**Radio-controlled infrared battle tank**

**Background**
Our customers want a small toy tank for living-room battles between two players. Each tank is driven from a hand controller, fires infrared shots and counts the hits it takes. The controller already exists. This brief covers the tank only.

**Goals**
- Drive at 2 km/h or more on a hard floor with fresh cells.
- Turn on the spot on short carpet.
- Answer the 2.4 GHz controller at 20 m.
- Score hits at 1 m or more, from any side.
- Show its team colour from the front, the sides and above. A player can change team on the tank itself.
- Give sound when it fires or is hit.

**Constraints**
- 100,000 tanks a year.
- At most 125 mm long, 120 mm wide and 85 mm high.
- At most 300 g with cells.
- At least 4 mm between body and floor, for mat edges.
- Runs at 6 V on AAA cells (IEC LR03: 10.5 mm across, 43.3 to 44.5 mm long including a plus pip at least 0.8 mm high).
- Cells are reached only with a tool, and the fastener stays with its cover. A cell put in backwards must do no harm.
- A jammed track must not overheat anything.
- Survives a 100 N press from above, shared by the wheels, and a 10 N push on any outside part.
- Used indoors at 5 to 35 °C, among lint and hair.
- Meets EN 71-1 and IEC 62115 for children from eight years.

The maker is a toy firm with its own assembly lines. Its regular suppliers cover plastics and rubber moulding, die casting, pressed, turned and headed metal, springs, wire goods, printing and painting, electronics assembly, and catalogue motors and fasteners.

---

**What the carpet asks of the drive**

Turning on the spot is the hardest duty, because the tracks scrub sideways. I take the full 300 g (2.94 N), friction of 0.8 and 64 mm of track on the ground. The scrubbing moment is 0.8 × 2.94 × 64 / 4 = 38 N mm. With the tracks 87 mm apart, each must pull 0.43 N. At the band's 20.4 mm working radius that is 8.8 mN m per drive wheel.

A 130-size motor for 6 V turns at 12,500 rpm unloaded and gives about 0.7 mN m at its best efficiency and 3.6 at stall. Two gear stages, each with an 8-tooth pinion and a 30-tooth wheel, make 14.1:1 and would deliver 0.7 × 14.1 × 0.9² = 8.0 mN m, which is too little. Three stages, 8:24, 10:28 and 10:30, make 25.2:1 and deliver 0.7 × 25.2 × 0.9³ = 12.9 mN m.

The price is speed. One wheel turn moves the track 128 mm, so the tank makes 3.8 km/h without load. At 0.7 mN m, with the cells sagging to 5.4 V and leads and driver taking another 0.3 V, the motor falls to about 8,200 rpm and the tank to 2.5 km/h. That still passes the 2 km/h asked.

**Two motors in a narrow hull**

Steering by track speed needs a motor for each side. Placed end to end across the hull, each motor would reach 28 mm from the centreline with its tags, and its gears need another 14 mm. That makes 42 mm, exactly where an 18 mm track begins in a tank 120 mm wide, with nothing left for a hull wall. So the motors overlap. One lies ahead of the rear axle and one behind it, facing opposite ways, with 1.7 mm between the cans. The hull stays 65 mm wide there, and both halves of the gearbox can be the same acetal moulding.

The compound gears run on 2 mm steel pins, pressed into the case and located in the lid. Acetal and nylon gears alternate, so no gear runs against its own material. The most loaded teeth are on the second gear's pinion. At stall it carries 3.6 × 8.4 × 0.9² = 24.5 mN m, or 9.8 N at 2.5 mm radius. Over a 2.7 mm face at module 0.5, with a form factor of 0.3, that is 24 MPa, which acetal bears, as it yields at about 60. The closed, greased case keeps lint out.

**Wheels, tracks and the seam that holds them**

Loose track links would mean 24 a side, or 4.8 million a year to join. One endless TPE band needs no joining. It is moulded as a round ring, about 86 mm across, and stretched over the wheels. Two staggered rows of 24 lugs engage two rings of 12 teeth on each wheel.

Those two rings with a drum between them would need radial slides in the mould if the wheel were one piece. I split it into a face and a back, both ABS, each drawn straight out and cemented together on three pegs.

The hull parts in the plane of the axles. Closed bores wouldn't let the gearbox in, because it is 69 mm over its two bearing snouts and the room inside the hull is only about 61 mm wide. With the seam at axle height, the halves simply close over the gearbox snouts and the stubs.

Shafts and stubs are cold-headed steel. Under the 100 N press each wheel takes 25 N. With that load on the track's outer edge, 17.7 mm from the stub's shoulder, the 4 mm journal sees 25 × 17.7 / 6.3 = 70 MPa. The drive shaft's 4 mm hexagon sees about the same. Soft steel yields above 200 MPa.

The side panels fill the gap between the wheels. Each hangs on a tongue screwed down inside the hull. A 10 N push up or down at the panel's face, 19.4 mm out, would load a flat 9 × 1 mm tongue to 130 MPa and break it. Two 8 mm flanges make it a channel and bring the stress down to about 7 MPa.

**Shooting, and being hit from any side**

Receivers facing four ways would mean four of them and four sets of leads. One 38 kHz receiver looks up into a raised cap with four openings instead. Its lens ends 71.9 mm above the floor, which sets the tank's height. The receiver, the team button's switch and the cover's team lamps share a small board under the white cover, with a clear polycarbonate skin over it.

The infrared LED sits in a black tube behind a lens in the muzzle, pulsed at 95 mA. Muzzle, side panels, wheels and button in a team's colour would serve only a tank that keeps its team, and the brief lets players change it. So these mouldings are neutral grey, and lamps alone show the team, red or green.

The lamps under the cover, not yet in the model, are to show it from above. For the front and sides, a two-colour lamp stands 2.2 mm out of each front rib of the tower. Its dome lies 53.5 to 56.5 mm above the floor, and the hull's shoulder ahead of it ends at 53.5 mm, so it is seen from ahead, from its side and from above. Reversing its two leads' polarity changes the colour, so the top board's ribbon needs no more wires. Behind 120 Ω each lamp takes (3.3 − 2.1) / 120 = 10 mA. The lamps behind the gun's windows are yellow, which is neither team's colour.

**Cells, current and wires**

Four AAA cells lie across the belly. Gearbox, cells and power switch in line take 91 mm of the length. Each plus contact lies 0.4 mm behind two plastic shoulders. The pip passes between them, but a flat minus end stops short, so a reversed cell only breaks the circuit. The door hooks in at the front and closes with an M2 screw in a brass insert. The screw's neck is 1.5 mm and the door's hole 1.7 mm, so the thread can't fall out.

A jammed motor of 6 Ω, behind 1 Ω of cells, draws at most 6 / 7 = 0.86 A, and I estimate 0.74 A with the leads and driver, or 0.65 A each when both jam. Each motor has a resettable fuse that holds 0.3 A and trips at 0.6 A, while running takes about 0.25 A. On part-used cells of 4.8 V a jam draws only 0.5 to 0.6 A, and the fuse may never trip. So the controller on the main board also reads each motor's current. It switches off a motor that draws over 0.4 A for a second, and keeps it off for five. That second puts at most 0.74² × 6 = 3.3 J into the motor, which would warm 3 g of copper winding by 3 K. With both motors jammed, the current stays under 0.4 A each only when the cells are below 0.4 × 6 / 0.65 = 3.7 V. Their own 1 Ω then leaves the board 2.9 V. A controller reset at 3 V would let both motors go, but has still to be written into the circuit's description. A 1.1 A fuse at the main board's inlet guards what lies behind it against short circuits.

The main board stands on bosses over the battery bay's roof. Five keyed plugs, no two alike, take the leads, and no wire crosses a moving joint. Motors, cells, speaker, switches, LEDs, receiver, plugs, pins and screws are bought.

**Processes and order of assembly**

At 100,000 a year every plastic piece is injection moulded, with draft and mostly 1.2 to 2.1 mm walls. Two side cores form the lamp holes in the upper hull. Contacts are stamped and springs coiled.

The gearbox is closed round both motors first. Into the lower hull go the insert, contacts, speaker and switch, then gearbox, stubs, panels and main board. Gun and covers are built up together and screwed to the upper hull, and the ribs' lamps, already on their leads, are glued in from inside. This hull lies beside the chassis while its ribbons are plugged in, then four screws from below close the hull. Wheels, tracks, cells and door come last. For service, one screw frees each wheel once the track is off.

**Check against the brief**

- 100,000 a year: the processes suit it; not costed.
- Size: met, 112.8 × 105 × 73.7 mm against 125 × 120 × 85.
- Mass: estimated at 240 g against 300 g; to be weighed.
- Speed: met by calculation, 2.5 km/h under load against 2.
- Turning on carpet: 12.9 mN m against 8.8; to be tested, since carpets differ.
- Floor clearance: met, 5.5 mm against 4.
- Radio at 20 m, hits at 1 m and from all sides: to be tested.
- Team button and sound: met by a switch under the button and a speaker behind slots in the belly.
- Team colour: met by lines of sight. Lamps show the chosen team from the front, the sides and above, and no moulding contradicts them. How well they show in a sunlit room is to be tested.
- Cell fit: met. The bay is 10.8 mm high and its cells 11 mm apart, for 10.5 mm cells; lengths of 43.3 to 44.5 mm leave the 6.2 mm springs 4.9 to 3.7 mm.
- Cell access and reversed cells: met by the captive screw, and by shoulders 0.4 mm deep against a pip of at least 0.8.
- Jammed track: not yet shown. The controller switches off above 0.4 A and a jam at 4.8 V still draws 0.5 to 0.6 A, but a held stick repeats the jam every 6 s. That is up to 3.3 / 6 = 0.55 W in a motor, whose final temperature must be worked out. The fuse behind it should trip on fresh cells. At 4.8 V its tripping is uncertain; this and the motors' warmth after repeated jams are to be tested. With both motors jammed on cells below 3.7 V, up to 0.4² × 6 = 0.96 W would stay in each without a break, until the reset at 3 V is added.
- 100 N press: met in the steel shafts; hull seats, wheels and covers to be tested.
- 10 N push: 7 MPa in the side panels' tongues for a push at mid-length, where ABS yields at about 40; twisting by a push near one end, and the other outside parts, to be tested.
- Lint, 5 to 35 °C, EN 71-1 and IEC 62115: to be tested.

One weak spot stays open. Nothing tensions the tracks, so hard turns may throw one. The ring must be moulded slightly shorter, to sit stretched, and tried on carpet before release.

I accept two others. The cemented wheels can't be taken apart. The plugs hold by friction alone.

design.py (build123d, millimetres) builds the pieces and their assembly, and ends with product, the parts list, where each made piece names the folder of its shop programs. Its other words: bodies: what moves as one, the first standing still; joins: how the copies of a body hold; joints: a tree, each at 0 in the pose drawn; stops: copies that meet at the end of a range; couples: gears, screws, belts and cables; rolls: how it runs on the floor; cables: drawn only; order: each copy with the way it comes from, and how far; show: about six seconds of the product at work; set: formed after fitting; along: threaded on before the wire is fixed; yearly: how many are made in a year; spec: the ratings, loads, sizes and flows of such a product; drives: what moves each axis. Part 1 of 3:

FILE: design.py
"""Radio-controlled infrared battle tank on two rubber tracks, without its hand controller. x is forward, y to the left, z up."""
import math
from functools import cache
from itertools import accumulate

from build123d import *


DRAFT = 0.7  # degrees, on ribs, bosses and cores
WALL = 1.4  # small mouldings
HULL_WALL = 1.8
LEAD_IN = 0.3  # chamfer of pegs, spigots and bores

# Tapping screws of 2 mm and their bosses
SCREW_D, SCREW_HEAD_D, SCREW_HEAD_H, SHORT_SCREW, LONG_SCREW = 2, 3.8, 1.6, 6, 8
PILOT_D, CLEAR_D, BOSS_D, WELL_D, WELL_OUTER_D = 1.6, 2.3, 4, 4.3, 6.6

# Running gear
WHEELBASE, AXLE_Z, TRACK_Y = 64, 22.5, 43.5
AXLE_X = WHEELBASE / 2
TEETH, TIP_R, SCALLOP_R, TIP_W = 12, 20.75, 17.7, 1.1
WHEEL_HALF, FLANGE_T, DISH_R, DRUM_R = 8.5, 2.2, 15.7, 17.6
HUB_MOUTH_D, HUB_D, HUB_END = 8.4, 7, -8.6
DOME = [(6, 8.7), (7.2, 8.2), (11.5, 7.9), (15.1, 6.9)]  # radius, height of the wheel's face
POCKETS, POCKET_FLOOR, POCKET_BEVEL = 6, 4.9, 30  # the bevel of their mouths in degrees
POCKET = [(7.4, 1.4), (11.6, 3.5), (14.5, 2.9), (14.9, 0)]
SPOKE_CORE = [(7, 0.8), (11.8, 1.3), (15.8, 3), (16.1, 0)]
DRIVE_SEAT, IDLER_SEAT, END_PLAY = 0.5, 4.4, 0.3  # where the wheel screws bear
PEGS, PEG_R, PEG_D, BACK_WEB = 3, 12.8, 2.4, -4.4
TOOTH_STEP = 360 / TEETH
WHEEL_SCREW_L, WHEEL_SCREW_FLANGE = 6, 6.6
TRACK_HALF, TRACK_ARCH_R, RUN_PITCHES = 9, 257, 6
LUGS, BAND_MIDDLE = TEETH + 2 * RUN_PITCHES, 20.4  # lugs in a row; radius at which the band keeps its length as it bends
BAND = [(0, AXLE_Z), (2.4, 22.35), (2.9, 21.1), (5.8, 20.2), (5.8, 19)]  # from the middle: across, radius
LUG = [(0, 3.4, 22.2), (3, 3.4, 22.2), (TRACK_HALF, 3.2, 20.6)]  # across, half width, radius of the tread
LUG_BACK = 1.6
PAD = [(2.4, 1.5, 21.8), (5.6, 1.3, 20.9)]  # in the notches between the lugs: across, half width, radius

# Side panels
PANEL_IN, PANEL_OUT, PANEL_HALF, PANEL_WAIST_R = 32.7, 51.8, 13, 23
PANEL_TOP, PANEL_BOTTOM, PANEL_FLAT, PANEL_BEVEL = 15, -13.5, 10, 2.2
RIVET_PITCH, RIVET_ROWS, RIVET_SCOOP_D = 8.7, (12, -12.2), 5.4
PANEL_FACE_T = 2  # thick enough that the ribs behind it leave no sink
TONGUE_HALF, TONGUE_T, TONGUE_END, PANEL_SCREW_Y = 4.5, 1, 25.6, 27.9
KEEL_T, KEEL_H, KEEL_END = 0.9, 8, 26.6  # two flanges make the tongue a channel

# Upper hull: arches (x, y, z) from the seam at the tail to the seam at the nose
HULL_HALF_L, HULL_HALF_W, HULL_RISE, FLANK_LEAN = 56.4, 32.4, 32, 0.04
CROWN = [(-56.4, 0, 22.5), (-55.4, 0, 30.5), (-51, 0, 39), (-43, 0, 43.4), (-25, 0, 48), (-4, 0, 51.8), (15, 0, 54.6), (32, 0, 52), (45, 0, 44.3), (53.7, 0, 32.6), (56.4, 0, 22.5)]
SHOULDER = [(-54.4, 22.5, 22.5), (-53.4, 23, 30.5), (-49.6, 24.6, 38.6), (-43, 27, 42.2), (-25, 28.2, 46.8), (-4, 27.2, 50.8), (15, 26.4, 53.5), (31, 24.6, 50.7), (42.6, 21.5, 43.3), (50.9, 18.4, 32.3), (53.6, 17.2, 22.5)]
BEVEL = [(-51.6, 28.5, 22.5), (-50.7, 28.5, 29.5), (-47.6, 28.8, 36.6), (-42, 29.6, 40.2), (-25, 30.2, 44.8), (-4, 29.2, 48.8), (14, 28.5, 51.4), (29, 27, 48.9), (40, 24.6, 41.8), (47.7, 22, 31.6), (50.2, 21, 22.5)]
CHEEK = [(-47.6, 31.3, 22.5), (-46.9, 31.1, 28), (-44.2, 31, 33.2), (-39.4, 31.1, 36.2), (-24, 31.3, 39), (-4, 30.9, 41), (11, 30.6, 42), (24, 29.9, 40.2), (33, 29, 36), (39.5, 28.4, 29.5), (41.5, 28.4, 22.5)]
FLANK = [(-42, 22.5), (-41.4, 26), (-39.4, 29), (-35.5, 31), (-23, 32), (-5, 32), (6, 31.5), (14, 30.2), (20, 28), (23.2, 25.3), (24, 22.5)]
TROUGH_Z, TROUGH_HALF, TROUGH_LEAN, GUN_BED, GUN_WELL_X = 30, 10.8, 0.47, 47, 23
SCOOP_X, SCOOP_L, SCOOP_FLARE, SCOOP_R = 51, 6.5, 3.2, 0.3
TAIL_X, TAIL_HALF, TAIL_LEAN = -48.9, 17.2, 0.6
TOWER = [(27, -54.3, 17.7), (62, -50.2, 15.9)]  # height, x of the back, half width
TOWER_FRONT, TOWER_TOP, TOWER_R = -16, TOWER[1][0], 2.8
DECK_WALL = 1.5  # under the gun and round the ribs
TOWER_PANEL, TOWER_PANEL_Z, TOWER_PANEL_DEPTH = (2.2, 6.5, 12), (39, 58), 0.7
RIB_SECTION = [(30, 27), (25.2, 58), (23.6, 60.2), (16.2, 63.8)]
RIB_FOOT_Z, RIB_BLEND = 44, 1.5
# x at the ribs' foot, lean, how far the side and the top are sunk, the way that the wall moves it
RIB_STATIONS = [(-49.2, 0.13, 4.2, 1.7, 1), (-46.6, 0.11, 0, 0, 0.5), (-38.2, 0, 0, 0, -0.5), (-36.7, 0, 1.8, 1.7, -0.4), (-36.1, 0, 1.8, 1.7, 0.4), (-34.6, 0, 0, 0, 0.5),
                (-27.9, 0, 0, 0, -0.5), (-26.4, 0, 1.8, 1.7, -0.4), (-25.8, 0, 1.8, 1.7, 0.4), (-24.3, 0, 0, 0, 0.5), (-16.8, -0.03, 0, 0, -0.5), (-13.8, -0.05, 2.8, 1.5, -1)]
HATCH = (-41.5, -17, 11.6)  # opening in the tower's top
TEAM_LAMP_AT, TEAM_LAMP_HOLE_D = (-20.7, 23.7, 55), 3.15  # in the front ribs: x, y of the wall's inner face, z
LAP_H, LAP_PLAY = 1.2, 0.15  # lip at the seam
HULL_SCREWS = [(x, s * y) for x, y in ((-49.8, 23.5), (40, 20)) for s in (-1, 1)]
HULL_BOSSES = [(AXLE_Z, 13)] * 2 + [(32, 11.5)] * 2  # height at which the hulls' bosses meet, depth of the upper one's core
HULL_SEAT = 1.6  # under the hull screws' heads
WELL_MOUTHS = [(14.8, 150)] * 2 + [(9.6, 37)] * 2  # the screws' wells open outward in arches: height that they spring from, bearing
STUB_RIB_T, STUB_RIB_X = 1.2, 2.1
COLLAR_OUTER_D, COLLAR_H = 6.6, 1.2  # rings that place the barrel's and the cover's bosses

# Lower hull: height, nose, tail, half width
BELLY_Z, FLOOR_T, TUB_WALL = 5.5, 1.6, 2.1
TUB = [(AXLE_Z, 56.4, -56.4, 32.4), (17.5, 54.7, -55.4, 32.1), (12.5, 50, -52.6, 31.5), (8.3, 44, -48, 30.2), (BELLY_Z, 38, -42.6, 28.2)]
JOWL = 0.55  # the nose's corners draw in by so much less than its middle
SKID_X, SKID_Z, SKID_R = 45, 10.2, 2.8
SKID_PANEL, RELIEF = (42, 49, 10), 0.5  # sunk round the skid: rear, front, half width; depth of this and of the tail's flutes
FLUTES, FLUTE_PITCH, FLUTE_W, FLUTE_X, FLUTE_TOP = 8, 3, 1.5, -47, 12.8
DRUM_HALF_D, DRUM_START, DRUM_END = 12.8, 21, 34.5  # the hull reaches out to the idlers in two drums

# Battery bay for four AAA cells (IEC LR03: 43.3 to 44.5 long, 10.5 across, pip 3.8 across and 0.8 high)
CELLS, CELL_D, CELL_L, CELL_PITCH, CELL_Z, BAY_X = 4, 10.3, 44.3, 11, 12.8, 5
CELL_XS = [BAY_X + (k - (CELLS - 1) / 2) * CELL_PITCH for k in range(CELLS)]
PLUS_SIDES = [-1, 1, -1, 1]
BAY_REAR, BAY_FRONT, BAY_HALF, BAY_TOP, BAY_END_T, BAY_BEVEL = BAY_X - 22.1, BAY_X + 22.1, 24.8, 18.3, 1.3, 3
BAY_ROOF = BAY_TOP + WALL
MARK_Y, MARK_L, MARK_W, MARK_DEPTH = 19, 4.4, 1, 0.3  # plus and minus, sunk in the bay's roof

# Battery contacts: a plate behind shoulders at each plus end, a coil spring on the plate at each minus end
CONTACTS = [(0, 1, 1), (2, 3, 1), (1, 2, -1), (0, 0, -1), (3, 3, -1)]  # first cell, last cell, side: the four cells are in series
CONTACT_T, CONTACT_REACH, CONTACT_HALF_H, CONTACT_CORNER, CONTACT_PLAY = 0.3, 4.6, 3.3, 0.8, 0.2
DIMPLE_D, DIMPLE_H = 1.1, 0.8
TAG_W, TAG_FOLD, TAG_R, TAG_EYE, TAG_SLOT = 3, 3, 0.3, 1.5, 1
TAG_RISE = BAY_ROOF - CELL_Z
TAG_END = TAG_RISE - TAG_R + math.pi / 2 * (TAG_R + CONTACT_T / 2) + TAG_FOLD  # before it is folded
PLUS_Y = BAY_HALF - CONTACT_T - DIMPLE_H
PLUS_RECESS, PIP_WINDOW = 0.4, 4.1  # a pip reaches the dimple between the shoulders, a flat minus end doesn't
SPRING_WIRE, SPRING_D, SPRING_COILS, SPRING_FREE = 0.45, 3.6, 4, 6.2  # 3.3 N a mm: 4.3 N on the shortest cell, 8.4 N on the longest
SPRING_FITTED = PLUS_Y + BAY_HALF - CONTACT_T - CELL_L

# Battery door, with a captive M2 screw in a brass insert
DOOR_T, DOOR_LAP, DOOR_PLAY, DOOR_SCREW_X, DOOR_CUP_D, DOOR_RIB_H = 2, 0.9, 0.2, -21.6, 6.6, 2.2
DOOR_EAR = [(BAY_REAR - DOOR_LAP, 10.5), (DOOR_SCREW_X - 3.7, 1.8)]
HOOK_Y, HOOK_HALF, HOOK_REACH, HOOK_T = 12.5, 4.5, 3, 1.5
HOOK_X, HOOK_Z = BAY_FRONT + WALL, BELLY_Z + FLOOR_T + 0.1
HOOK_UNDERSIDE = [(HOOK_X - 0.3, BELLY_Z), (HOOK_X - 0.2, HOOK_Z), (HOOK_X + HOOK_REACH, HOOK_Z + 0.15)]
SILL_T, SILL_HALF = 1.1, HOOK_Y - HOOK_HALF - 0.5  # joins the bay's front wall to the floor, between and beside the hooks
DOOR_TOP = BELLY_Z + DOOR_T
DOOR_CUP_TOP = BELLY_Z + 0.2 + SCREW_HEAD_H + WALL
DOOR_SCREW_L, NECK_D, NECK_L, KEEPER_D = 8, 1.5, 5, 1.7  # the door's hole is narrower than the thread and keeps the neck
INSERT_D, INSERT_L, INSERT_BOSS_D = 3, 3, 6.8
INSERT_TOP = DOOR_CUP_TOP - WALL + DOOR_SCREW_L
NAIL_Y, NAIL_W, NAIL_REACH = -16.5, 8, 2.5  # scoop at the door's rear edge

# Speaker and power switch in the belly
SPEAKER_X, SPEAKER_Z, SPEAKER_D, SPEAKER_H, SPEAKER_OPEN = -36, 10, 20, 4, 16.8
SPEAKER_PADS = 6.2
SOUND_SLOTS, SOUND_PITCH, SOUND_SLOT_W = 5, 3, 1.5
SWITCH_X, SWITCH_Z, SWITCH_SIZE, SWITCH_LEVER, SWITCH_TRAVEL, SWITCH_PINS = 35.3, 9.5, (6.9, 12.7, 8), (3, 4, 4), 4, 4.7

# Greased gearbox, whose pieces lie about the rear axle with y up and z outward
MODULE, SHIFT, BACKLASH = 0.5, 0.4, 0.08
STAGES = [(8, 24), (10, 28), (10, 30)]
RATIOS = [wheel / pinion for pinion, wheel in STAGES]
CENTRES = [MODULE * (pinion + wheel) / 2 for pinion, wheel in STAGES]
MOTOR_D, MOTOR_FLATS, MOTOR_L, MOTOR_CAP, MOTOR_BOSS_D, MOTOR_SHAFT_D, MOTOR_SHAFT_L = 20.1, 15.1, 25, 5, 6.1, 2, 9  # size 130
MOTOR_TAG = 0.33 * MOTOR_D
MOTOR_AT, FIRST_BEARING = (8.4, 5), 132
FIRST_AT = (MOTOR_AT[0] + CENTRES[0] * math.cos(math.radians(FIRST_BEARING)), MOTOR_AT[1] + CENTRES[0] * math.sin(math.radians(FIRST_BEARING)))
FIRST_R = math.hypot(*FIRST_AT)
SECOND_BEARING = math.atan2(FIRST_AT[1], FIRST_AT[0]) + math.acos((FIRST_R**2 + CENTRES[2] ** 2 - CENTRES[1] ** 2) / (2 * FIRST_R * CENTRES[2]))
SECOND_AT = (CENTRES[2] * math.cos(SECOND_BEARING), CENTRES[2] * math.sin(SECOND_BEARING))
CASE_WALL, MOTOR_FACE, CHAMBER_FLOOR, CHAMBER_TOP, LID_TOP, SNOUT_END, SNOUT_D = 1.2, 14.5, 15.9, 25.6, 27, 34.4, 8
GEAR_L, GEAR_PLAY, GEAR_HUB_D, PIN_D, PIN_L, GEAR_BORE = 9.4, 0.15, 3.9, 2, 12, 2.12
PIN_FOOT, PIN_GRIP, PIN_BOSS_D = MOTOR_FACE + 0.8, 0.04, 4.2  # the gear pins are pressed to the floor of blind seats, and the lid shuts them in
HUB_FOOTS = [1.7, 2.9]  # where the two gears' hubs begin, on the pins' bosses
SPIGOT_H, LID_SPIGOT_H, LID_SPIGOT_T = 1, 1.5, 1.1
LAYERS = [(0.4, 2.8), (3.3, 5.8), (6.4, 9.1)]  # where the three wheels lie along the hubs
GEAR_Y, PINION_Y, PINION_L = CHAMBER_FLOOR + GEAR_PLAY, 16.4, 4.5
LID_SCREWS, CASE_SCREW, CASE_SEAT = [(-10, -4), (10, -4)], (10.2, 18.8), 2.7
MOUNT_X, MOUNT_Z = 19.5, 24.5
SHAFT_D, SHAFT_PIVOT_D, SHAFT_HEX, SHAFT_START, RUN_PLAY, TAP_D, TAP_DEPTH = 5, 3, 4, 15.7, 0.15, 2, 7
SEAT_PLAY, MOTOR_END_PLAY = 0.1, 0.3
COLLAR_D, COLLAR_T, OUTPUT_HUB_D = 6.6, 0.8, 4.9
SHAFT_END = TRACK_Y + DRIVE_SEAT - WALL
STUB_START, STUB_HEAD, STUB_HEAD_D, STUB_HEAD_T, STUB_D = 19, 6.5, 8.4, 1.8, 4
STUB_SHOULDER, STUB_END = TRACK_Y + HUB_END, TRACK_Y + IDLER_SEAT + END_PLAY

# Gun
BARREL_REAR, BARREL_FRONT, BARREL_FOOT, GUN_Z = -13.6, 43.6, 47.2, 43.4
BARREL_SECTION = [(17.6, BARREL_FOOT), (12.9, 53.4), (7, 57.1)]
BARREL_TOP = BARREL_SECTION[2][1]
FIN_Y, FIN_TOP = (7.6, 8.8), [(BARREL_REAR, 63), (-6, 61.6), (8, 58.9), (12, 57)]
SIGHT, SIGHT_TAIL, SIGHT_ARCH = (31.8, 38, 4.5, 63.3), (22, 3.9, 61.7), (1.5, 60.8)
WINDOW = [(22.2, 14.9), (27, 10.5), (40.6, 10.9), (40.6, 14.3)]
WINDOW_LAP, WINDOW_FOOT, WINDOW_FRAME, WINDOW_SUNK = 1, 49, 0.6, 0.3
BARREL_SCREWS, GUN_WIRE_X, GUN_WIRE_SLOT = [(0, 0), (18, 0)], 10, (5.6, 11)  # the slot passes the gun's plug
GUSSET = 4  # of the barrel's bosses
MUZZLE_RIM = [(7, BARREL_TOP), (12.7, 53.3), (17.2, BARREL_FOOT), (9.1, 30.5)]
MUZZLE_MOUTH = [(5, 53), (8.9, 50.5), (12.1, 46.2), (6.7, 34.9)]
MUZZLE_FRONT, MUZZLE_LEAN, MUZZLE_FLOOR, SKIRT_X, SKIRT_FLARE = 47.7, 0.06, 42.6, 35, 1.1
SKIRT_TOP = (46.5, 47)  # at its rear edge and at the rim
MUZZLE_TONGUE = (3.9, 6.4)
MUZZLE_STUDS, MUZZLE_STUD_R, MUZZLE_STUD_H = 10, (6.3, 8.3), 1.9
LENS_D, LENS_FRONT, LENS_FLANGE_D, LENS_FLANGE_T = 11, 45.2, 13, 1
LENS_SEAT = MUZZLE_FLOOR - WALL
TUBE_PLATE, TUBE_REAR, GUN_SCREW, LAMP_AT = 33.6, 30, (5.6, 51), (10.9, 47.9)

# Covers: x, height of the crown, y and z of the shoulder, lean of the side
ARCH = [(-36, 69.5, 15.3, 66.5, 0.3), (-21, 69.2, 13.6, 65.9, 0.25), (-6, 67.7, 11.9, 63.9, 0.14), (7, 65.3, 11.2, 61.4, 0.25), (17, 62.9, 10.9, 58.3, 0.75), (24, 60.9, 10.3, 56.2, 0.9), (32, 58.2, 9, 53.8, 0.9)]
CLEAR_T, WHITE_T, COVER_GAP, ARCH_BASE = 1.05, 1.2, 0.12, 49
COVER_EDGE = [(-62, 62.1), (-46.6, 62.1), (-44.6, 63.9), (-38.1, 63.9), (-36.4, 62.3), (-34.7, 63.9), (-27.8, 63.9), (-26.1, 62.3), (-24.4, 63.9), (-17, 63.9), (-14, 62.7)]
CLEAR_EDGE = [(-6, 61.7), (8.4, 59.9), (12.2, 57.6), (15, 54.9), (16.8, 52.3), (34, 52.3)]
WHITE_EDGE = [(-9.2, 62), (-7.2, 58.7), (-4.8, 58.5), (-3.3, 61.2), (-1.7, 58.2), (0.7, 58), (2.2, 60.5), (3.8, 57.7), (6.2, 57.5), (7.8, 59.9), (12, 57.5), (14.2, 55.4), (34, 55.4)]
CLEAR_NOSE = [(21.2, 3.1), (30.4, 3.8), (30.8, 4.9), (26, 7.8), (21, 11.4), (17, 15.5)]  # in plan, from the notch for the sight outward
WHITE_NOSE = [(20.4, 3.3), (24.6, 3.7), (24.6, 5.2), (21.4, 7.3), (18.6, 9.7), (15.2, 11.9), (14.8, 15.5)]  # it ends before it runs out to a feather edge
CAP = [(60, [(-50.4, 16.1), (-34.6, 16.1), (-26.5, 6)]), (65.8, [(-49.2, 15), (-34.6, 15), (-27.3, 6)]), (67.4, [(-47.9, 13.3), (-34.8, 13.3), (-28.2, 5.6)]),
       (72.9, [(-42.2, 4.2), (-35.2, 4.2), (-32.4, 2.6)]), (73.7, [(-40.6, 2.5), (-35.9, 2.5), (-34, 1.6)])]
CAP_BLEND = 2.5
SIDE_EYE = [(-41.8, 8.8), (-38.6, 4.6), (-34, 4.6), (-31.8, 7.4), (-33.6, 9.6)]
REAR_EYE = [(-46.2, 5.6), (-42.6, 2)]
FRONT_EYE = [(-33, 2), (-29.5, 3.8)]
BUTTON = [(-31.4, 0), (-28, 4.9), (-21.6, 2.9)]
BUTTON_X, BUTTON_TOP, BUTTON_SEAT, BUTTON_RIM, BUTTON_TRAVEL, BUTTON_LIFT = -26, 69.6, 66.4, 1.7, 0.25, 0.3
CLIP, SPINE_HALF, SPINE_H = (-24, -17.4, 11.2), 1.6, 0.25  # tabs that key the clear cover in the white one; its middle strip
CLEAR_BORDER = [(-34, 20), (-28.8, 20), (-28.8, 13.2), (-25.6, 9.2), (-17.4, 5.4)]  # raised along its rear edge
CLEAR_STRIP = [(-10, 11.3), (9, 9.5), (9, 18), (-10, 18)]  # raised on each shoulder
COVER_SCREWS, COVER_FRONT_SCREW = [(-45.8, -8), (-45.8, 8)], (-8, 0)

# Boards
BOARD_T, MAIN_BOARD, MAIN_BOARD_Z, MAIN_BOARD_SCREWS = 1.2, (-10, 25, 23), 24.5, [(-5.2, -15.5), (18.6, 15.5)]
MAIN_BOARD_RESTS = [(x, -y) for x, y in MAIN_BOARD_SCREWS]
MAIN_BOARD_PEGS, BOARD_PEG_D, BOARD_PEG_HOLE = [(21.5, 20), (-6.8, -20.4)], 1.9, 2.1
TOP_BOARD, TOP_BOARD_Z, TOP_BOARD_SCREWS = (-41, -17.5, 11.2), 58.8, [(-28.6, -8.4), (-28.6, 8.4)]
TOP_BOARD_KEY, KEY_PLAY = (-32.1, 9.6, 1), 0.15  # two keys of the cover stand in notches of its edges: x, y of their inner ends, thickness
TOP_BOARD_PADS, ANTENNA_AT = (-20.2, 2), (19.8, 10.6)  # x and pitch of the harness's holes
TACT_H, SENSOR_X, SENSOR_Z, SENSOR_LEGS_Y = 4.3, -37, 67.1, 5.6
# JST plugs on the main board, no two alike: series, pins, x, y, turn
SERIES = {"PH": (2, 3.9, 4.5, 6, 8), "XH": (2.5, 4.9, 5.75, 7, 9.8)}  # pitch, length beyond the pins, depth, height of the socket and of the pair
PLUGS = {"battery": ("XH", 2, 15, -18.6, 0), "motor": ("XH", 4, -6, -0.6, 90), "speaker": ("PH", 2, -3, 10.5, 0), "gun": ("PH", 4, 4.5, -18, 0), "top": ("PH", 6, 6.5, 18, 0)}
SOCKET_WALL, SOCKET_FLOOR, PLUG_GRIP = 0.6, 1.5, 0.03  # a plug is held by friction

# Forks that keep the wires in their ways: x, y, bearing of the slot
FORK_GAP, FORK_PRONG, FORK_DROP = 1.1, 1.3, 4.6
BAY_FORKS = {"switch in": (23.4, 5.2, 0), "switch out": (23.4, 0, 0), "battery": (14, -21.6, 90), "speaker": (-8.6, 19, 0)}  # the main board shuts these
DECK_FORKS = {"gun": (GUN_WIRE_X, -9, 90), "top": (-9, 9, 0)}

UP, DOWN = (Align.CENTER, Align.CENTER, Align.MIN), (Align.CENTER, Align.CENTER, Align.MAX)


def across(half):
    """The outline that is symmetric about its first axis."""
    return [*half, *[(a, -b) for a, b in reversed(half) if b]]


def upright(half):
    """The outline that is symmetric about its second axis."""
    return [*half, *[(-a, b) for a, b in reversed(half) if a]]


def oblong(x0, x1, y0, y1):
    return [(x0, y0), (x1, y0), (x1, y1), (x0, y1)]


def grown(points, by):
    """The polygon with every side moved outward."""
    sides = [(Vector(*b) - Vector(*a)).normalized() for a, b in zip(points, [*points[1:], points[0]])]
    way = math.copysign(1, sum(a[0] * b[1] - b[0] * a[1] for a, b in zip(points, [*points[1:], points[0]])))
    normals = [Vector(s.Y, -s.X) * way for s in sides]
    moves = [(m + n) * (by / (1 + m.dot(n))) for m, n in zip([normals[-1], *normals], normals)]
    return [(p[0] + m.X, p[1] + m.Y) for p, m in zip(points, moves)]


def loop(points, height, plane=Plane.XY, r=0):
    wire = Wire.make_polygon([(a, b, 0) for a, b in points])
    return plane.offset(height) * (wire.fillet_2d(r, wire.vertices()) if r else wire)


def slope(length, draft=DRAFT):
    return abs(length) * math.tan(math.radians(draft))


def tapered(points, root, tip, plane=Plane.XY, r=0, draft=DRAFT):
    """A drafted prism that has this outline at its tip and grows toward its root."""
    more = slope(tip - root, draft)
    return Solid.make_loft([loop(grown(points, more), root, plane, r and r + more), loop(points, tip, plane, r)], ruled=True)


def standing(at, root, tip, plane):
    return Plane(plane.from_local_coords((*at, root)), z_dir=plane.z_dir * math.copysign(1, tip - root))


def post(at, d, root, tip, plane=Plane.XY, draft=DRAFT):
    """A drafted boss or core pin, d across at its tip."""
    base = standing(at, root, tip, plane)
    if not draft:
        return Solid.make_cylinder(d / 2, abs(tip - root), base)
    return Solid.make_cone(d / 2 + slope(tip - root, draft), d / 2, abs(tip - root), base)


def peg(at, d, root, tip, plane=Plane.XY, draft=DRAFT):
    """A post with a lead-in at its tip."""
    r, high = d / 2, abs(tip - root)
    return standing(at, root, tip, plane) * turned([(0, 0), (r + slope(high, draft), 0), (r + slope(LEAD_IN, draft), high - LEAD_IN), (r - LEAD_IN, high), (0, high)])


def bore(at, d, mouth, end, plane=Plane.XY, draft=DRAFT):
    """A hole, d across at its end, with a lead-in at its mouth."""
    deep = abs(end - mouth)
    throat = d / 2 + slope(deep - LEAD_IN, draft)
    return standing(at, mouth, end, plane) * turned([(0, -0.05), (throat + LEAD_IN + 0.05, -0.05), (throat, LEAD_IN), (d / 2, deep), (0, deep)])


def pilot(at, mouth, depth, plane=Plane.XY):
    """The hole for a tapping screw, which has its size where the thread bites; depth is signed."""
    return bore(at, PILOT_D - 2 * slope(abs(depth) - SCREW_D, 0.55), mouth, mouth + depth, plane, 0.55)


def collar(at, floor):
    """A ring that a boss drops into."""
    return post(at, COLLAR_OUTER_D, floor - 0.3, floor + COLLAR_H, draft=2).cut(bore(at, BOSS_D + 0.2, floor + COLLAR_H, floor, draft=2))


def fork(x, y, bearing, root, tip):
    """Two prongs that wires are laid between."""
    inner = FORK_GAP / 2 + slope(tip - root)
    return [Pos(x, y) * Rot(0, 0, bearing) * tapered(points, root, tip) for points in both(oblong(-1, 1, inner, inner + FORK_PRONG))]


def slab(profile, half=60):
    """A side profile (x, z) that runs right across the tank."""
    return Solid.extrude(Face(loop(profile, -half, Plane.XZ)), (0, -2 * half, 0))


def turned(profile):
    """A body of revolution about z from its (radius, height) outline."""
    return Solid.revolve(Face(loop(profile, 0, Plane.XZ)), 360, Axis.Z)


def polar(r, degrees):
    return r * math.cos(math.radians(degrees)), r * math.sin(math.radians(degrees))


def both(points):
    """An outline on the left side and its mirror image on the right."""
    return points, [(a, -b) for a, b in points]


# ---- Hull


def inset(point, wall):
    """A point of the hull's skin, moved in by the wall."""
    x, y, z = point
    return Vector(x * (1 - wall / HULL_HALF_L), y * (1 - wall / HULL_HALF_W), AXLE_Z + (z - AXLE_Z) * (1 - wall / HULL_RISE))


@cache
def shoulders(wall=0):
    """The swept body above the seam: crown, bevels, cheeks and flat flanks."""

    def arch(points, side):
        spots = [inset((x, side * y, z), wall) for x, y, z in points]
        lean = side * FLANK_LEAN if points[0][1] else 0
        rises = [(spots[1].Z - AXLE_Z) / steps[1], (AXLE_Z - spots[-2].Z) / (steps[-1] - steps[-2])]
        ways = [(inset((math.copysign(0.04, up) * up, -lean * up, AXLE_Z + up), wall) - Vector(0, 0, AXLE_Z)) * 1.05 for up in rises]
        return Wire([Edge.make_spline(spots, ways, parameters=steps, scale=False)])

    steps = [0, *accumulate(math.dist(a, b) for a, b in zip(CHEEK, CHEEK[1:]))]
    flank = [(x, HULL_HALF_W - FLANK_LEAN * (z - AXLE_Z), z) for x, z in FLANK]
    faces = [*Shell.make_loft([arch(SHOULDER, -1), arch(CROWN, 1), arch(SHOULDER, 1)]).faces()]
    for side in (-1, 1):
        rim = arch(flank, side)
        faces += Shell.make_loft([arch(SHOULDER, side), arch(BEVEL, side)], ruled=True).faces()
        faces += Shell.make_loft([arch(BEVEL, side), arch(CHEEK, side), rim]).faces()
        faces.append(Face(Wire([*rim.edges(), Edge.make_line(rim @ 1, rim @ 0)])))
    seam = [e for f in faces for e in f.edges() if abs((e @ 0.5).Z - AXLE_Z) < 0.001]
    return Solid(Shell([*faces, Face(Wire(seam))])).fix()


def tub_ring(z, nose, tail, half, wall=0):
    """The seam's outline, drawn in to this nose, tail and half width."""

    def moved(p):
        rear, front = FLANK[0][0], FLANK[-1][0]
        retreat = (nose - HULL_HALF_L) * (1 - JOWL * (p.Y / HULL_HALF_W) ** 2)
        x = p.X + max(p.X - front, 0) * retreat / (HULL_HALF_L - front) + min(p.X - rear, 0) * (tail + HULL_HALF_L) / (-HULL_HALF_L - rear)
        q = inset((x, p.Y * half / HULL_HALF_W, z), wall)
        return Vector(q.X, q.Y, z)

    seam = shoulders().faces().sort_by(Axis.Z)[0].outer_wire().order_edges()
    return Wire([Edge.make_spline([moved(e @ (k / 6)) for k in range(7)], parameters=list(range(7))) for e in seam])


@cache
def tub(wall=0):
    """The rounded body below the seam; with a wall, the room in it, which runs on through the lip."""
    lift = wall * FLOOR_T / TUB_WALL / (AXLE_Z - BELLY_Z)
    rows = [(z + (AXLE_Z - z) * lift, *sizes) for z, *sizes in TUB]
    if wall:
        rows[0] = (MOUNT_Z + 0.2, *TUB[0][1:])
    return Solid.make_loft([tub_ring(*row, wall) for row in rows])


def lap(wall, height, lead_in=0):
    """The plug that the lip at the seam is cut from."""
    rows = [(-0.5, 0), (height - lead_in, 0), *[(height, lead_in)] * (lead_in > 0)]
    return Solid.make_loft([tub_ring(AXLE_Z + z, *TUB[0][1:], wall + more) for z, more in rows], ruled=True)


def drums(wall, way):
    """The halves of the drums behind the idlers that lie above the seam (1) or below it (-1)."""
    r, end = DRUM_HALF_D - wall * 0.9, DRUM_END - wall * 0.9
    profile = [(AXLE_X, DRUM_START - wall), (AXLE_X + r, DRUM_START - wall), (AXLE_X + r, end - 1.2), (AXLE_X + r - 1, end - 0.25), (AXLE_X, end)]
    axle = Axis((AXLE_X, 0, AXLE_Z), (0, -way, 0))
    return [Solid.revolve(Face(loop(points, AXLE_Z)), 180, axle) for points in both(profile)]


def vee(half, lean, floor, wall):
    """The section of a trough with leaning sides and a flat floor."""
    return upright([(half + lean * (z - TROUGH_Z) + wall * math.hypot(1, lean), z) for z in (floor - wall, 58)])


def troughs(wall=0):
    """The gun's bed, the deeper well for the muzzle, and the notch in the tail."""
    bed, well = (vee(TROUGH_HALF, TROUGH_LEAN, floor, wall) for floor in (GUN_BED, TROUGH_Z))
    tail = vee(TAIL_HALF, TAIL_LEAN, TROUGH_Z, wall)

    def run(section, start, end, lean):
        return Solid.make_loft([Wire.make_polygon([(x - k * (z - TROUGH_Z), y, z) for y, z in section]) for x, k in ((start, lean), (end, 0))], ruled=True)

    return [run(bed, TOWER_FRONT + 1 - wall, GUN_WELL_X + 2, 0.02), run(well, GUN_WELL_X + 0.5 - wall, 60, 0.03), run(tail, TAIL_X + wall, -60, -0.03)]


def scoop(wall=0):
    """The flare in which the trough opens at the nose; with a wall, the body that backs it."""
    mouth = vee(TROUGH_HALF, TROUGH_LEAN, TROUGH_Z, -0.2)
    back = wall * math.hypot(SCOOP_L, SCOOP_FLARE) / SCOOP_FLARE
    flare = SCOOP_FLARE * (1 + back / SCOOP_L)
    return Solid.make_loft([loop(mouth, SCOOP_X - back, Plane.YZ, SCOOP_R), loop(grown(mouth, flare), SCOOP_X + SCOOP_L, Plane.YZ, SCOOP_R + flare)], ruled=True)


def tower(wall=0):
    def plan(z, back, half):
        points = across([(back + wall, 0), (back + 0.6 + wall, half - wall), (TOWER_FRONT - wall, half - wall)])
        wire = loop(points, 0)
        wire = wire.fillet_2d(TOWER_R - wall, [v for v in wire.vertices() if v.X < TAIL_X + wall and abs(v.Y) > 1])
        return Pos(0, 0, z - wall) * wire

    return Solid.make_loft([plan(*row) for row in TOWER], ruled=True)


def ribs(wall=0):
    """The block with three ribs a side that buttresses the tower."""
    sections = []
    for x, lean, side, top, way in RIB_STATIONS:
        half = [(y - side - wall * a, z - (top + wall) * b) for (y, z), a, b in zip(RIB_SECTION, (1, 1, 0.7, -0.6), (0, 0.6, 0.85, 1))]
        half[0] = (half[0][0], half[0][1] - wall)
        half[3] = (RIB_SECTION[3][0] + wall * 1.2, min(half[3][1], TOWER_TOP - wall * HULL_WALL / DECK_WALL) if wall else half[3][1])
        half[2] = (half[2][0], min(half[2][1], half[3][1] - 0.4))
        sections.append(Wire.make_polygon([(x + way * wall + lean * (z - RIB_FOOT_Z), y, z) for y, z in upright(half)]))
    block = Solid.make_loft(sections, ruled=True)
    sunk = [edge.center() for wire, (_, _, side, *_) in zip(sections, RIB_STATIONS) if side for edge in wire.edges()]
    crests = [edge for edge in block.edges() if edge.center().Z > TROUGH_Z and abs(edge.center().Y) > TOWER[0][2] and edge.center() not in sunk]
    return block if wall else block.fillet(RIB_BLEND, crests)


@cache
def upper_body(wall=0):
    """The upper hull as one solid; with a wall, the room in it."""
    thin = wall * DECK_WALL / HULL_WALL
    return shoulders(wall).fuse(*drums(wall, 1)).cut(*troughs(thin)).fuse(tower(wall), ribs(thin))


def axle_notches(end=36):
    """Seats in the seam for the gear lids' snouts and the idler stubs."""
    return [post((x, AXLE_Z), d + SEAT_PLAY, s * start, s * end, Plane.XZ, 0) for x, d, start in ((-AXLE_X, SNOUT_D, 28), (AXLE_X, SHAFT_D, STUB_START + 1)) for s in (-1, 1)]


def tongue_notches(end=36):
    """Seats in the lower hull's rim for the side panels' tongues and their flanges."""
    wide, inner = TONGUE_HALF + 0.25, TONGUE_HALF - KEEL_T - 0.25
    seats = [(-wide, wide, TONGUE_T), (-wide, -inner, KEEL_H + 0.3), (inner, wide, KEEL_H + 0.3)]
    return [tapered(points, AXLE_Z + 3, AXLE_Z - deep, draft=3) for x0, x1, deep in seats for points in both(oblong(x0, x1, 27, end))]


def make_upper_hull():
    with BuildPart() as inside:  # bosses and ribs
        add([post(at, BOSS_D, 50, joint, draft=0.55) for at, (joint, _) in zip(HULL_SCREWS, HULL_BOSSES)])
        for x in (AXLE_X - STUB_RIB_X, AXLE_X + STUB_RIB_X):  # ribs on the trough's walls hold the stubs' heads down
            for points in both(oblong(x - STUB_RIB_T / 2, x + STUB_RIB_T / 2, TROUGH_HALF, STUB_START + STUB_HEAD_T - 0.4)):
                add(tapered(points, 50, AXLE_Z + STUB_HEAD / 2 + 0.05, draft=0.55))
        add(scoop(HULL_WALL))  # the nose keeps its wall behind the flare
    with BuildPart() as hull:
        add(upper_body())
        add(upper_body(HULL_WALL).cut(inside.part), mode=Mode.SUBTRACT)
        add(lap(HULL_WALL / 2, LAP_H + LAP_PLAY).cut(inside.part), mode=Mode.SUBTRACT)
        for points in both(oblong(SWITCH_X - 3.4, SWITCH_X + 3.4, 1.8, 2.9)):  # hold the power switch down
            add(tapered(points, TROUGH_Z - DECK_WALL / 2, SWITCH_Z + SWITCH_SIZE[2]))
        add([prong for place in DECK_FORKS.values() for prong in fork(*place, GUN_BED - DECK_WALL / 2, GUN_BED - DECK_WALL - FORK_DROP)])
        add([collar(at, GUN_BED) for at in BARREL_SCREWS])
        add(scoop(), mode=Mode.SUBTRACT)
        (z0, back0, _), (z1, back1, _) = TOWER
        inner, foot, head = TOWER_PANEL
        for s in (-1, 1):  # two sunk panels in the tower's back, which fade out upward
            ends = [(z, back0 + (back1 - back0) * (z - z0) / (z1 - z0) + depth, y) for z, depth, y in zip(TOWER_PANEL_Z, (TOWER_PANEL_DEPTH, -0.1), (foot, head))]
            add(Solid.make_loft([loop([(-60, s * (inner - 0.5 * k)), (x + 0.07, s * (inner - 0.3 * k)), (x + y * 0.035, s * y), (-60, s * y)], z) for k, (z, x, y) in enumerate(ends)], ruled=True), mode=Mode.SUBTRACT)
        rear, front, half = HATCH
        add(tapered(oblong(-52, -12, -half - 1, half + 1), 66, TOWER_TOP, draft=3), mode=Mode.SUBTRACT)
        add(tapered(oblong(rear, front, -half, half), 66, TOWER_TOP - 4, r=1, draft=0), mode=Mode.SUBTRACT)
        add([post(at, CLEAR_D, 58, 64, draft=0) for at in COVER_SCREWS], mode=Mode.SUBTRACT)
        add([post(at, CLEAR_D, 44, 49, draft=0) for at in BARREL_SCREWS], mode=Mode.SUBTRACT)
        add([post(TEAM_LAMP_AT[::2], TEAM_LAMP_HOLE_D, s * 20, s * 30, Plane.XZ, 0) for s in (-1, 1)], mode=Mode.SUBTRACT)
        with BuildSketch(Plane.XY.offset(GUN_BED)), Locations((GUN_WIRE_X, 0)):
            RectangleRounded(*GUN_WIRE_SLOT, 1)
        extrude(amount=-2 * DECK_WALL, mode=Mode.SUBTRACT)
        add([pilot(at, *boss) for at, boss in zip(HULL_SCREWS, HULL_BOSSES)], mode=Mode.SUBTRACT)
        add(axle_notches(), mode=Mode.SUBTRACT)
    return hull.part


def door_outline(more=0):
    half = BAY_HALF + DOOR_LAP
    return grown(across([(BAY_FRONT + DOOR_LAP, half), (BAY_REAR - DOOR_LAP, half), *DOOR_EAR]), more)


def nail_scoop(more=0):
    edge = BAY_REAR - DOOR_LAP
    return grown(oblong(edge - NAIL_REACH, edge + 2, NAIL_Y - NAIL_W / 2, NAIL_Y + NAIL_W / 2), more)


def bay(wall=0):
    """The room for the cells; with a wall, the box round it. Its rear corner is bevelled to clear the gearbox."""
    half = BAY_HALF + wall * BAY_END_T / WALL
    top, lean = BAY_TOP + wall, slope(BAY_TOP - BELLY_Z)
    profile = [(BAY_REAR - wall - lean, BELLY_Z - 1), (BAY_FRONT + wall + lean, BELLY_Z - 1), (BAY_FRONT + wall, top), (BAY_REAR + BAY_BEVEL - 0.4 * wall, top), (BAY_REAR - wall, top - BAY_BEVEL - 0.6 * wall)]
    return Solid.make_loft([Wire.make_polygon([(x, s * (half + slope(top - z, 0.55)), z) for x, z in profile]) for s in (-1, 1)], ruled=True)


def contact_holder(side):
    """The pad on an end wall of the bay: slots for the contacts, and before each cell a window between two shoulders, which are ramped below."""
    foot, top = CELL_Z - CONTACT_HALF_H - CONTACT_PLAY, CELL_Z + CONTACT_HALF_H + 0.05
    face, lip, back, half = PLUS_Y - PLUS_RECESS, BAY_HALF - CONTACT_T - CONTACT_PLAY, BAY_HALF + 0.5, PIP_WINDOW / 2
    with BuildPart() as holder:
        with BuildSketch(Plane.YZ.offset(BAY_X)):
            section = [(back, foot), (lip - 0.45, foot), (face, foot + 1.2), (face - slope(BAY_TOP - foot, 0.55), BAY_TOP + 0.1), (back, BAY_TOP + 0.1)]
            add(Face(loop([(side * y, z) for y, z in section], 0)))
        extrude(amount=(BAY_FRONT - BAY_REAR) / 2 + 0.5, both=True)
        for first, last, _ in (span for span in CONTACTS if span[2] == side):
            reach = CONTACT_REACH + CONTACT_PLAY / 2
            add(tapered(oblong(CELL_XS[first] - reach, CELL_XS[last] + reach, side * lip, side * (back + 1)), foot - 1, top, draft=0.55), mode=Mode.SUBTRACT)
        with BuildSketch(Plane.XZ.offset(-side * PLUS_Y)):
            with Locations(*[(x, 0) for x in CELL_XS]):
                Polygon(*upright([(half + 0.9, foot - 0.1), (half + 0.08, foot + 1.6), (half, CELL_Z + half + 0.3)]), align=None)
        extrude(amount=1, both=True, mode=Mode.SUBTRACT)
    return holder.part


def tag_slots():
    """Slots in the bay's roof that the contacts' tags come up through."""
    half, back = TAG_W / 2 + CONTACT_PLAY, BAY_HALF + 0.05
    middles = [((CELL_XS[first] + CELL_XS[last]) / 2, side) for first, last, side in CONTACTS]
    return [tapered(oblong(x - half, x + half, side * (back - TAG_SLOT), side * back), BAY_ROOF + 1, CELL_Z + CONTACT_HALF_H + 0.05, draft=0.55) for x, side in middles]


def polarity_marks():
    with BuildPart() as marks:
        with BuildSketch(Plane.XY.offset(BAY_TOP)):
            with Locations(*[(x, s * MARK_Y) for x in CELL_XS for s in (-1, 1)]):
                Rectangle(MARK_L, MARK_W)
            with Locations(*[(x, s * MARK_Y) for x, s in zip(CELL_XS, PLUS_SIDES)]):
                Rectangle(MARK_W, MARK_L)
        extrude(amount=MARK_DEPTH, both=True)
    return marks.solids()


def hook_windows():
    """Slots in the bay's front wall through which the door's hooks reach over the floor."""
    return [tapered(points, BELLY_Z - 1, HOOK_Z + HOOK_T + 1, draft=3) for points in both(oblong(BAY_FRONT - 1, BAY_FRONT + WALL + 0.2, HOOK_Y - HOOK_HALF - 0.2, HOOK_Y + HOOK_HALF + 0.2))]


def well_mouth(at, spring, bearing, wall=0):
    """The arch in which a hull screw's well opens outward; with a wall, the hood over it."""
    r, foot = WELL_D / 2 - 0.2 + wall, BELLY_Z - 1
    jambs = [(-r, spring), (-r - 0.1, foot), (r + 0.1, foot), (r, spring)]
    mouth = Face(Wire([*Wire.make_polygon(jambs, close=False).edges(), Edge.make_three_point_arc(jambs[-1], (0, spring + r), jambs[0])]))
    return Pos(*at) * Rot(0, 0, math.copysign(bearing, at[1])) * Solid.extrude(Plane.YZ * mouth, (7, 0, 0))


def belly_recesses():
    """All that is sunk into the lower hull from below."""
    cuts = [bay(), tapered(door_outline(DOOR_PLAY), BELLY_Z - 1, DOOR_TOP, r=1, draft=2), tapered(nail_scoop(), BELLY_Z - 1, DOOR_TOP, r=1.5, draft=15), *hook_windows()]
    cuts += [post((DOOR_SCREW_X, 0), DOOR_CUP_D + 2 * DOOR_PLAY, BELLY_Z - 1, DOOR_CUP_TOP, draft=2), bore((DOOR_SCREW_X, 0), CLEAR_D, DOOR_CUP_TOP, INSERT_TOP - INSERT_L, draft=0.55)]
    cuts += [post(at, WELL_D, BELLY_Z - 1, joint - HULL_SEAT, draft=0.55) for at, (joint, _) in zip(HULL_SCREWS, HULL_BOSSES)]
    cuts += [well_mouth(at, *mouth) for at, mouth in zip(HULL_SCREWS, WELL_MOUTHS)]
    cuts.append(tapered(oblong(SWITCH_X - 3, SWITCH_X + 3, -5.8, 5.8), BELLY_Z - 1, SWITCH_Z - 1.3, r=1.5, draft=3))
    return cuts


def belly_relief():
    """The sunk panel round the skid and the flutes under the tail."""
    rear, front, half = SKID_PANEL
    cuts = [tapered(oblong(rear, front, -half, half), BELLY_Z, FLUTE_TOP, r=2.5, draft=3).cut(Pos(0, 0, RELIEF) * tub())]
    for y in ((k - (FLUTES - 1) / 2) * FLUTE_PITCH for k in range(FLUTES)):
        cuts.append(tapered(oblong(-HULL_HALF_L, FLUTE_X, y - FLUTE_W / 2, y + FLUTE_W / 2), BELLY_Z, FLUTE_TOP, draft=1).cut(Pos(RELIEF / 2, 0, RELIEF) * tub()))
    return cuts

def make_lower_hull():
    wide, long, _ = SWITCH_SIZE
    rim = DOOR_PLAY + 1.3
    rear_wells, front_wells = HULL_SCREWS[:2], HULL_SCREWS[2:]
    front_joint = HULL_BOSSES[2][0]
    with BuildPart() as inside:  # bay, bosses and seats
        add(bay(WALL))
        for plan in (oblong(BAY_REAR - DOOR_LAP - rim, HOOK_X, -HULL_HALF_W, HULL_HALF_W), grown(across(DOOR_EAR), rim), nail_scoop(rim)):  # ledge that the door lies against
            add(tapered(plan, BELLY_Z, DOOR_TOP + WALL))
        for y0, y1 in ((-HULL_HALF_W, -STUB_START), (-SILL_HALF, SILL_HALF), (STUB_START, HULL_HALF_W)):  # its front side, which leaves the floor free under the hooks
            add(tapered(oblong(BAY_FRONT, BAY_FRONT + DOOR_LAP + DOOR_PLAY + SILL_T, y0, y1), BELLY_Z, DOOR_TOP + WALL))
        add(post((DOOR_SCREW_X, 0), DOOR_CUP_D + 2.8, BELLY_Z, DOOR_CUP_TOP + 1.3))
        add(post((DOOR_SCREW_X, 0), INSERT_BOSS_D, BELLY_Z, INSERT_TOP))
        add([post(at, WELL_OUTER_D, BELLY_Z, joint) for at, (joint, _) in zip(HULL_SCREWS, HULL_BOSSES)])
        add([well_mouth(at, *mouth, 1.1) for at, mouth in zip(front_wells, WELL_MOUTHS[2:])])
        add([post((0, s * PANEL_SCREW_Y), BOSS_D + 0.2, BELLY_Z, AXLE_Z - TONGUE_T) for s in (-1, 1)])
        add([tapered(points, BELLY_Z, AXLE_Z - TONGUE_T) for points in both(oblong(-1.3, 1.3, BAY_HALF + 0.5, HULL_HALF_W))])
        add(post((-AXLE_X - MOUNT_X, 0), BOSS_D + 0.1, BELLY_Z, AXLE_Z))
        add(tapered(oblong(-HULL_HALF_L, -AXLE_X - MOUNT_X, -0.7, 0.7), BELLY_Z, AXLE_Z))
        add(post((SPEAKER_X, 0), SPEAKER_D + 2.6, BELLY_Z, SPEAKER_Z + 2.2))
        add(tapered(oblong(SWITCH_X - wide / 2 - 1.3, SWITCH_X + wide / 2 + 1.3, -long / 2 - 1.3, long / 2 + 1.3), BELLY_Z, SWITCH_Z + 4.5))
        for points in both(oblong(BAY_FRONT + 0.5, HULL_SCREWS[2][0] - 2.6, STUB_START - 1.3, STUB_START + STUB_HEAD_T + 1.3)):
            add(tapered(points, BELLY_Z, AXLE_Z))
        add(post((SPEAKER_X, 0), SPEAKER_D + 0.25, SPEAKER_Z + 3, SPEAKER_Z), mode=Mode.SUBTRACT)
        add(post((SPEAKER_X, 0), SPEAKER_OPEN, SPEAKER_Z + 1, BELLY_Z), mode=Mode.SUBTRACT)
        for points in both(oblong(AXLE_X - STUB_HEAD / 2, AXLE_X + STUB_HEAD / 2, STUB_START + 0.06, STUB_START + STUB_HEAD_T - 0.06)):
            add(tapered(points, AXLE_Z + 1, BELLY_Z, draft=0.55), mode=Mode.SUBTRACT)
    with BuildPart() as hull:
        add(tub())
        add(belly_relief(), mode=Mode.SUBTRACT)
        add(drums(0, -1))
        with Locations((SKID_X, 0, SKID_Z)):
            Sphere(SKID_R, rotation=(0, 90, 0))  # skid under the nose
        add(lap(HULL_WALL / 2 + LAP_PLAY, LAP_H, LEAD_IN).cut(*[post(at, BOSS_D + 0.5, 30, AXLE_Z) for at in rear_wells]))
        add(tub(TUB_WALL).fuse(*drums(HULL_WALL, -1)).cut(inside.part), mode=Mode.SUBTRACT)
        add([post(at, WELL_OUTER_D, AXLE_Z - 1, front_joint) for at in front_wells])
        add([post(at, BOSS_D, BAY_ROOF - 0.5, MAIN_BOARD_Z) for at in MAIN_BOARD_SCREWS])
        add([post(at, 2.4, BAY_ROOF - 0.5, MAIN_BOARD_Z) for at in MAIN_BOARD_RESTS])
        add([peg(at, BOARD_PEG_D - 0.05, BAY_ROOF - 0.5, MAIN_BOARD_Z + BOARD_T + 0.8) for at in MAIN_BOARD_PEGS])
        add([prong for place in BAY_FORKS.values() for prong in fork(*place, BAY_ROOF - 0.5, MAIN_BOARD_Z - 0.3)])
        add([post((-AXLE_X + s * MOUNT_X, 0), BOSS_D, root, MOUNT_Z) for s, root in ((1, BAY_ROOF - 0.5), (-1, AXLE_Z))])
        add(belly_recesses(), mode=Mode.SUBTRACT)
        for x in CELL_XS[:-1]:  # ribs between the cells
            add(tapered(oblong(x + CELL_PITCH / 2 - 0.55, x + CELL_PITCH / 2 + 0.55, -16, 16), BAY_TOP + 0.2, CELL_Z + 2.2, draft=3))
        add([contact_holder(s) & bay(WALL / 2) for s in (-1, 1)])
        add([*tag_slots(), *polarity_marks()], mode=Mode.SUBTRACT)
        add(bore((DOOR_SCREW_X, 0), INSERT_D - 0.08, INSERT_TOP, INSERT_TOP - INSERT_L, draft=0), mode=Mode.SUBTRACT)
        add(tapered(oblong(SWITCH_X - wide / 2 - 0.1, SWITCH_X + wide / 2 + 0.1, -long / 2 - 0.1, long / 2 + 0.1), SWITCH_Z + 6, SWITCH_Z), mode=Mode.SUBTRACT)
        slot_x, slot_y = SWITCH_LEVER[0] / 2 + 0.5, (SWITCH_LEVER[1] + SWITCH_TRAVEL) / 2 + 0.5
        add(tapered(oblong(SWITCH_X - slot_x, SWITCH_X + slot_x, -slot_y, slot_y), SWITCH_Z + 1, BELLY_Z, draft=0), mode=Mode.SUBTRACT)
        with BuildSketch(Plane.XY.offset(BELLY_Z - 1)):
            for k in range(SOUND_SLOTS):
                y = (k - (SOUND_SLOTS - 1) / 2) * SOUND_PITCH
                with Locations((SPEAKER_X, y)):
                    SlotOverall(2 * math.sqrt((SPEAKER_OPEN / 2 - 0.6) ** 2 - y * y), SOUND_SLOT_W)
        extrude(amount=SPEAKER_Z - BELLY_Z, mode=Mode.SUBTRACT)
        add([post(at, CLEAR_D, joint - 2 * HULL_SEAT, joint + 1, draft=0) for at, (joint, _) in zip(HULL_SCREWS, HULL_BOSSES)], mode=Mode.SUBTRACT)
        add([pilot(at, MAIN_BOARD_Z, -5.3) for at in MAIN_BOARD_SCREWS], mode=Mode.SUBTRACT)
        add([pilot((-AXLE_X + s * MOUNT_X, 0), MOUNT_Z, -depth) for s, depth in ((1, 5.1), (-1, 8))], mode=Mode.SUBTRACT)
        add([pilot((0, s * PANEL_SCREW_Y), AXLE_Z - TONGUE_T, -12) for s in (-1, 1)], mode=Mode.SUBTRACT)
        add(axle_notches() + tongue_notches(), mode=Mode.SUBTRACT)
        for x, half in ((-AXLE_X, SNOUT_D / 2 + 0.3), (AXLE_X, DRUM_HALF_D)):  # the lip stops short of the axles
            add([tapered(points, AXLE_Z + 3, AXLE_Z, draft=3) for points in both(oblong(x - half, x + half, 24, 36))], mode=Mode.SUBTRACT)
    return hull.part


def make_battery_door():
    edge = BAY_REAR - DOOR_LAP
    with BuildPart() as door:
        add(tapered(door_outline(-0.05), BELLY_Z, DOOR_TOP, r=0.9, draft=2))
        add(post((DOOR_SCREW_X, 0), DOOR_CUP_D - 0.1, BELLY_Z, DOOR_CUP_TOP, draft=2))
        add(post((DOOR_SCREW_X, 0), WELL_D, BELLY_Z - 0.1, DOOR_CUP_TOP - WALL, draft=2), mode=Mode.SUBTRACT)
        add(post((DOOR_SCREW_X, 0), KEEPER_D, BELLY_Z, DOOR_CUP_TOP + 1, draft=0), mode=Mode.SUBTRACT)
        for x in CELL_XS[:-1]:  # ribs between the cells
            add(tapered(oblong(x + CELL_PITCH / 2 - 0.5, x + CELL_PITCH / 2 + 0.5, 3 - BAY_HALF, BAY_HALF - 3), DOOR_TOP - 0.2, DOOR_TOP + DOOR_RIB_H, draft=3))
        add(tapered(oblong(edge - 1, edge + 0.6, NAIL_Y - NAIL_W / 2 + 1, NAIL_Y + NAIL_W / 2 - 1), DOOR_TOP + 0.1, DOOR_TOP - 0.8, draft=3), mode=Mode.SUBTRACT)  # a nail gets under this edge
        with BuildSketch(Plane.XZ.offset(-HOOK_Y), Plane.XZ.offset(HOOK_Y)):  # hooks that reach over the hull's floor
            Polygon((HOOK_X - 3, BELLY_Z), *HOOK_UNDERSIDE, (HOOK_X + HOOK_REACH, HOOK_Z + HOOK_T - 0.3), (HOOK_X, HOOK_Z + HOOK_T), (HOOK_X - 2, HOOK_Z + HOOK_T), (HOOK_X - 3, DOOR_TOP), align=None)
        extrude(amount=HOOK_HALF, both=True)
    return door.part


# ---- Gun


def barrel_body(wall=0, rear=BARREL_REAR, front=BARREL_FRONT):
    """The barrel's section, moved in by the wall and run along x; a room reaches below the foot."""
    flank = Edge.make_three_point_arc(*BARREL_SECTION)
    centre, r = flank.arc_center, flank.radius - wall
    foot, top = BARREL_FOOT - 2 * (wall > 0), BARREL_TOP - wall
    low, middle, high = [(centre.X + math.sqrt(r * r - (z - centre.Y) ** 2), z) for z in (foot, (foot + top) / 2, top)]
    left = Edge.make_three_point_arc(low, middle, high)
    edges = [left, left.mirror(Plane.YZ), *[Edge.make_line(p, (-p[0], p[1])) for p in (low, high)]]
    return Solid.extrude(Plane.YZ.offset(rear) * Face(Wire(edges)), (front - rear, 0, 0))


def window_prism(more, side=1):
    return tapered(grown([(x, side * y) for x, y in WINDOW], more), 44, 60, r=max(0.6 + more, 0.3), draft=0)


def sight_hollows():
    """What the core forms in the sight: its room, its arched eye and the slot in its tail."""
    rear, front, half, top = SIGHT
    eye, eye_top = SIGHT_ARCH
    arch = [(eye + 0.2, 54), (eye, eye_top - 1.2), (eye * 0.6, eye_top - 0.3), (0, eye_top)]
    return [tapered(oblong(TUBE_PLATE + 0.5, front - 1.6, -1.7, 1.7), 54, top - WALL, draft=3),
            Solid.extrude(Face(loop(upright(arch), front - 2.5, Plane.YZ)), (4, 0, 0)) & slab([(rear, 53), (front + 0.5, 53), (front - 0.2, top), (rear, top)]),
            tapered(oblong(SIGHT_TAIL[0] + 2.5, rear - 0.2, -0.7, 0.7), 54, SIGHT_TAIL[2] - 1.5, draft=5)]
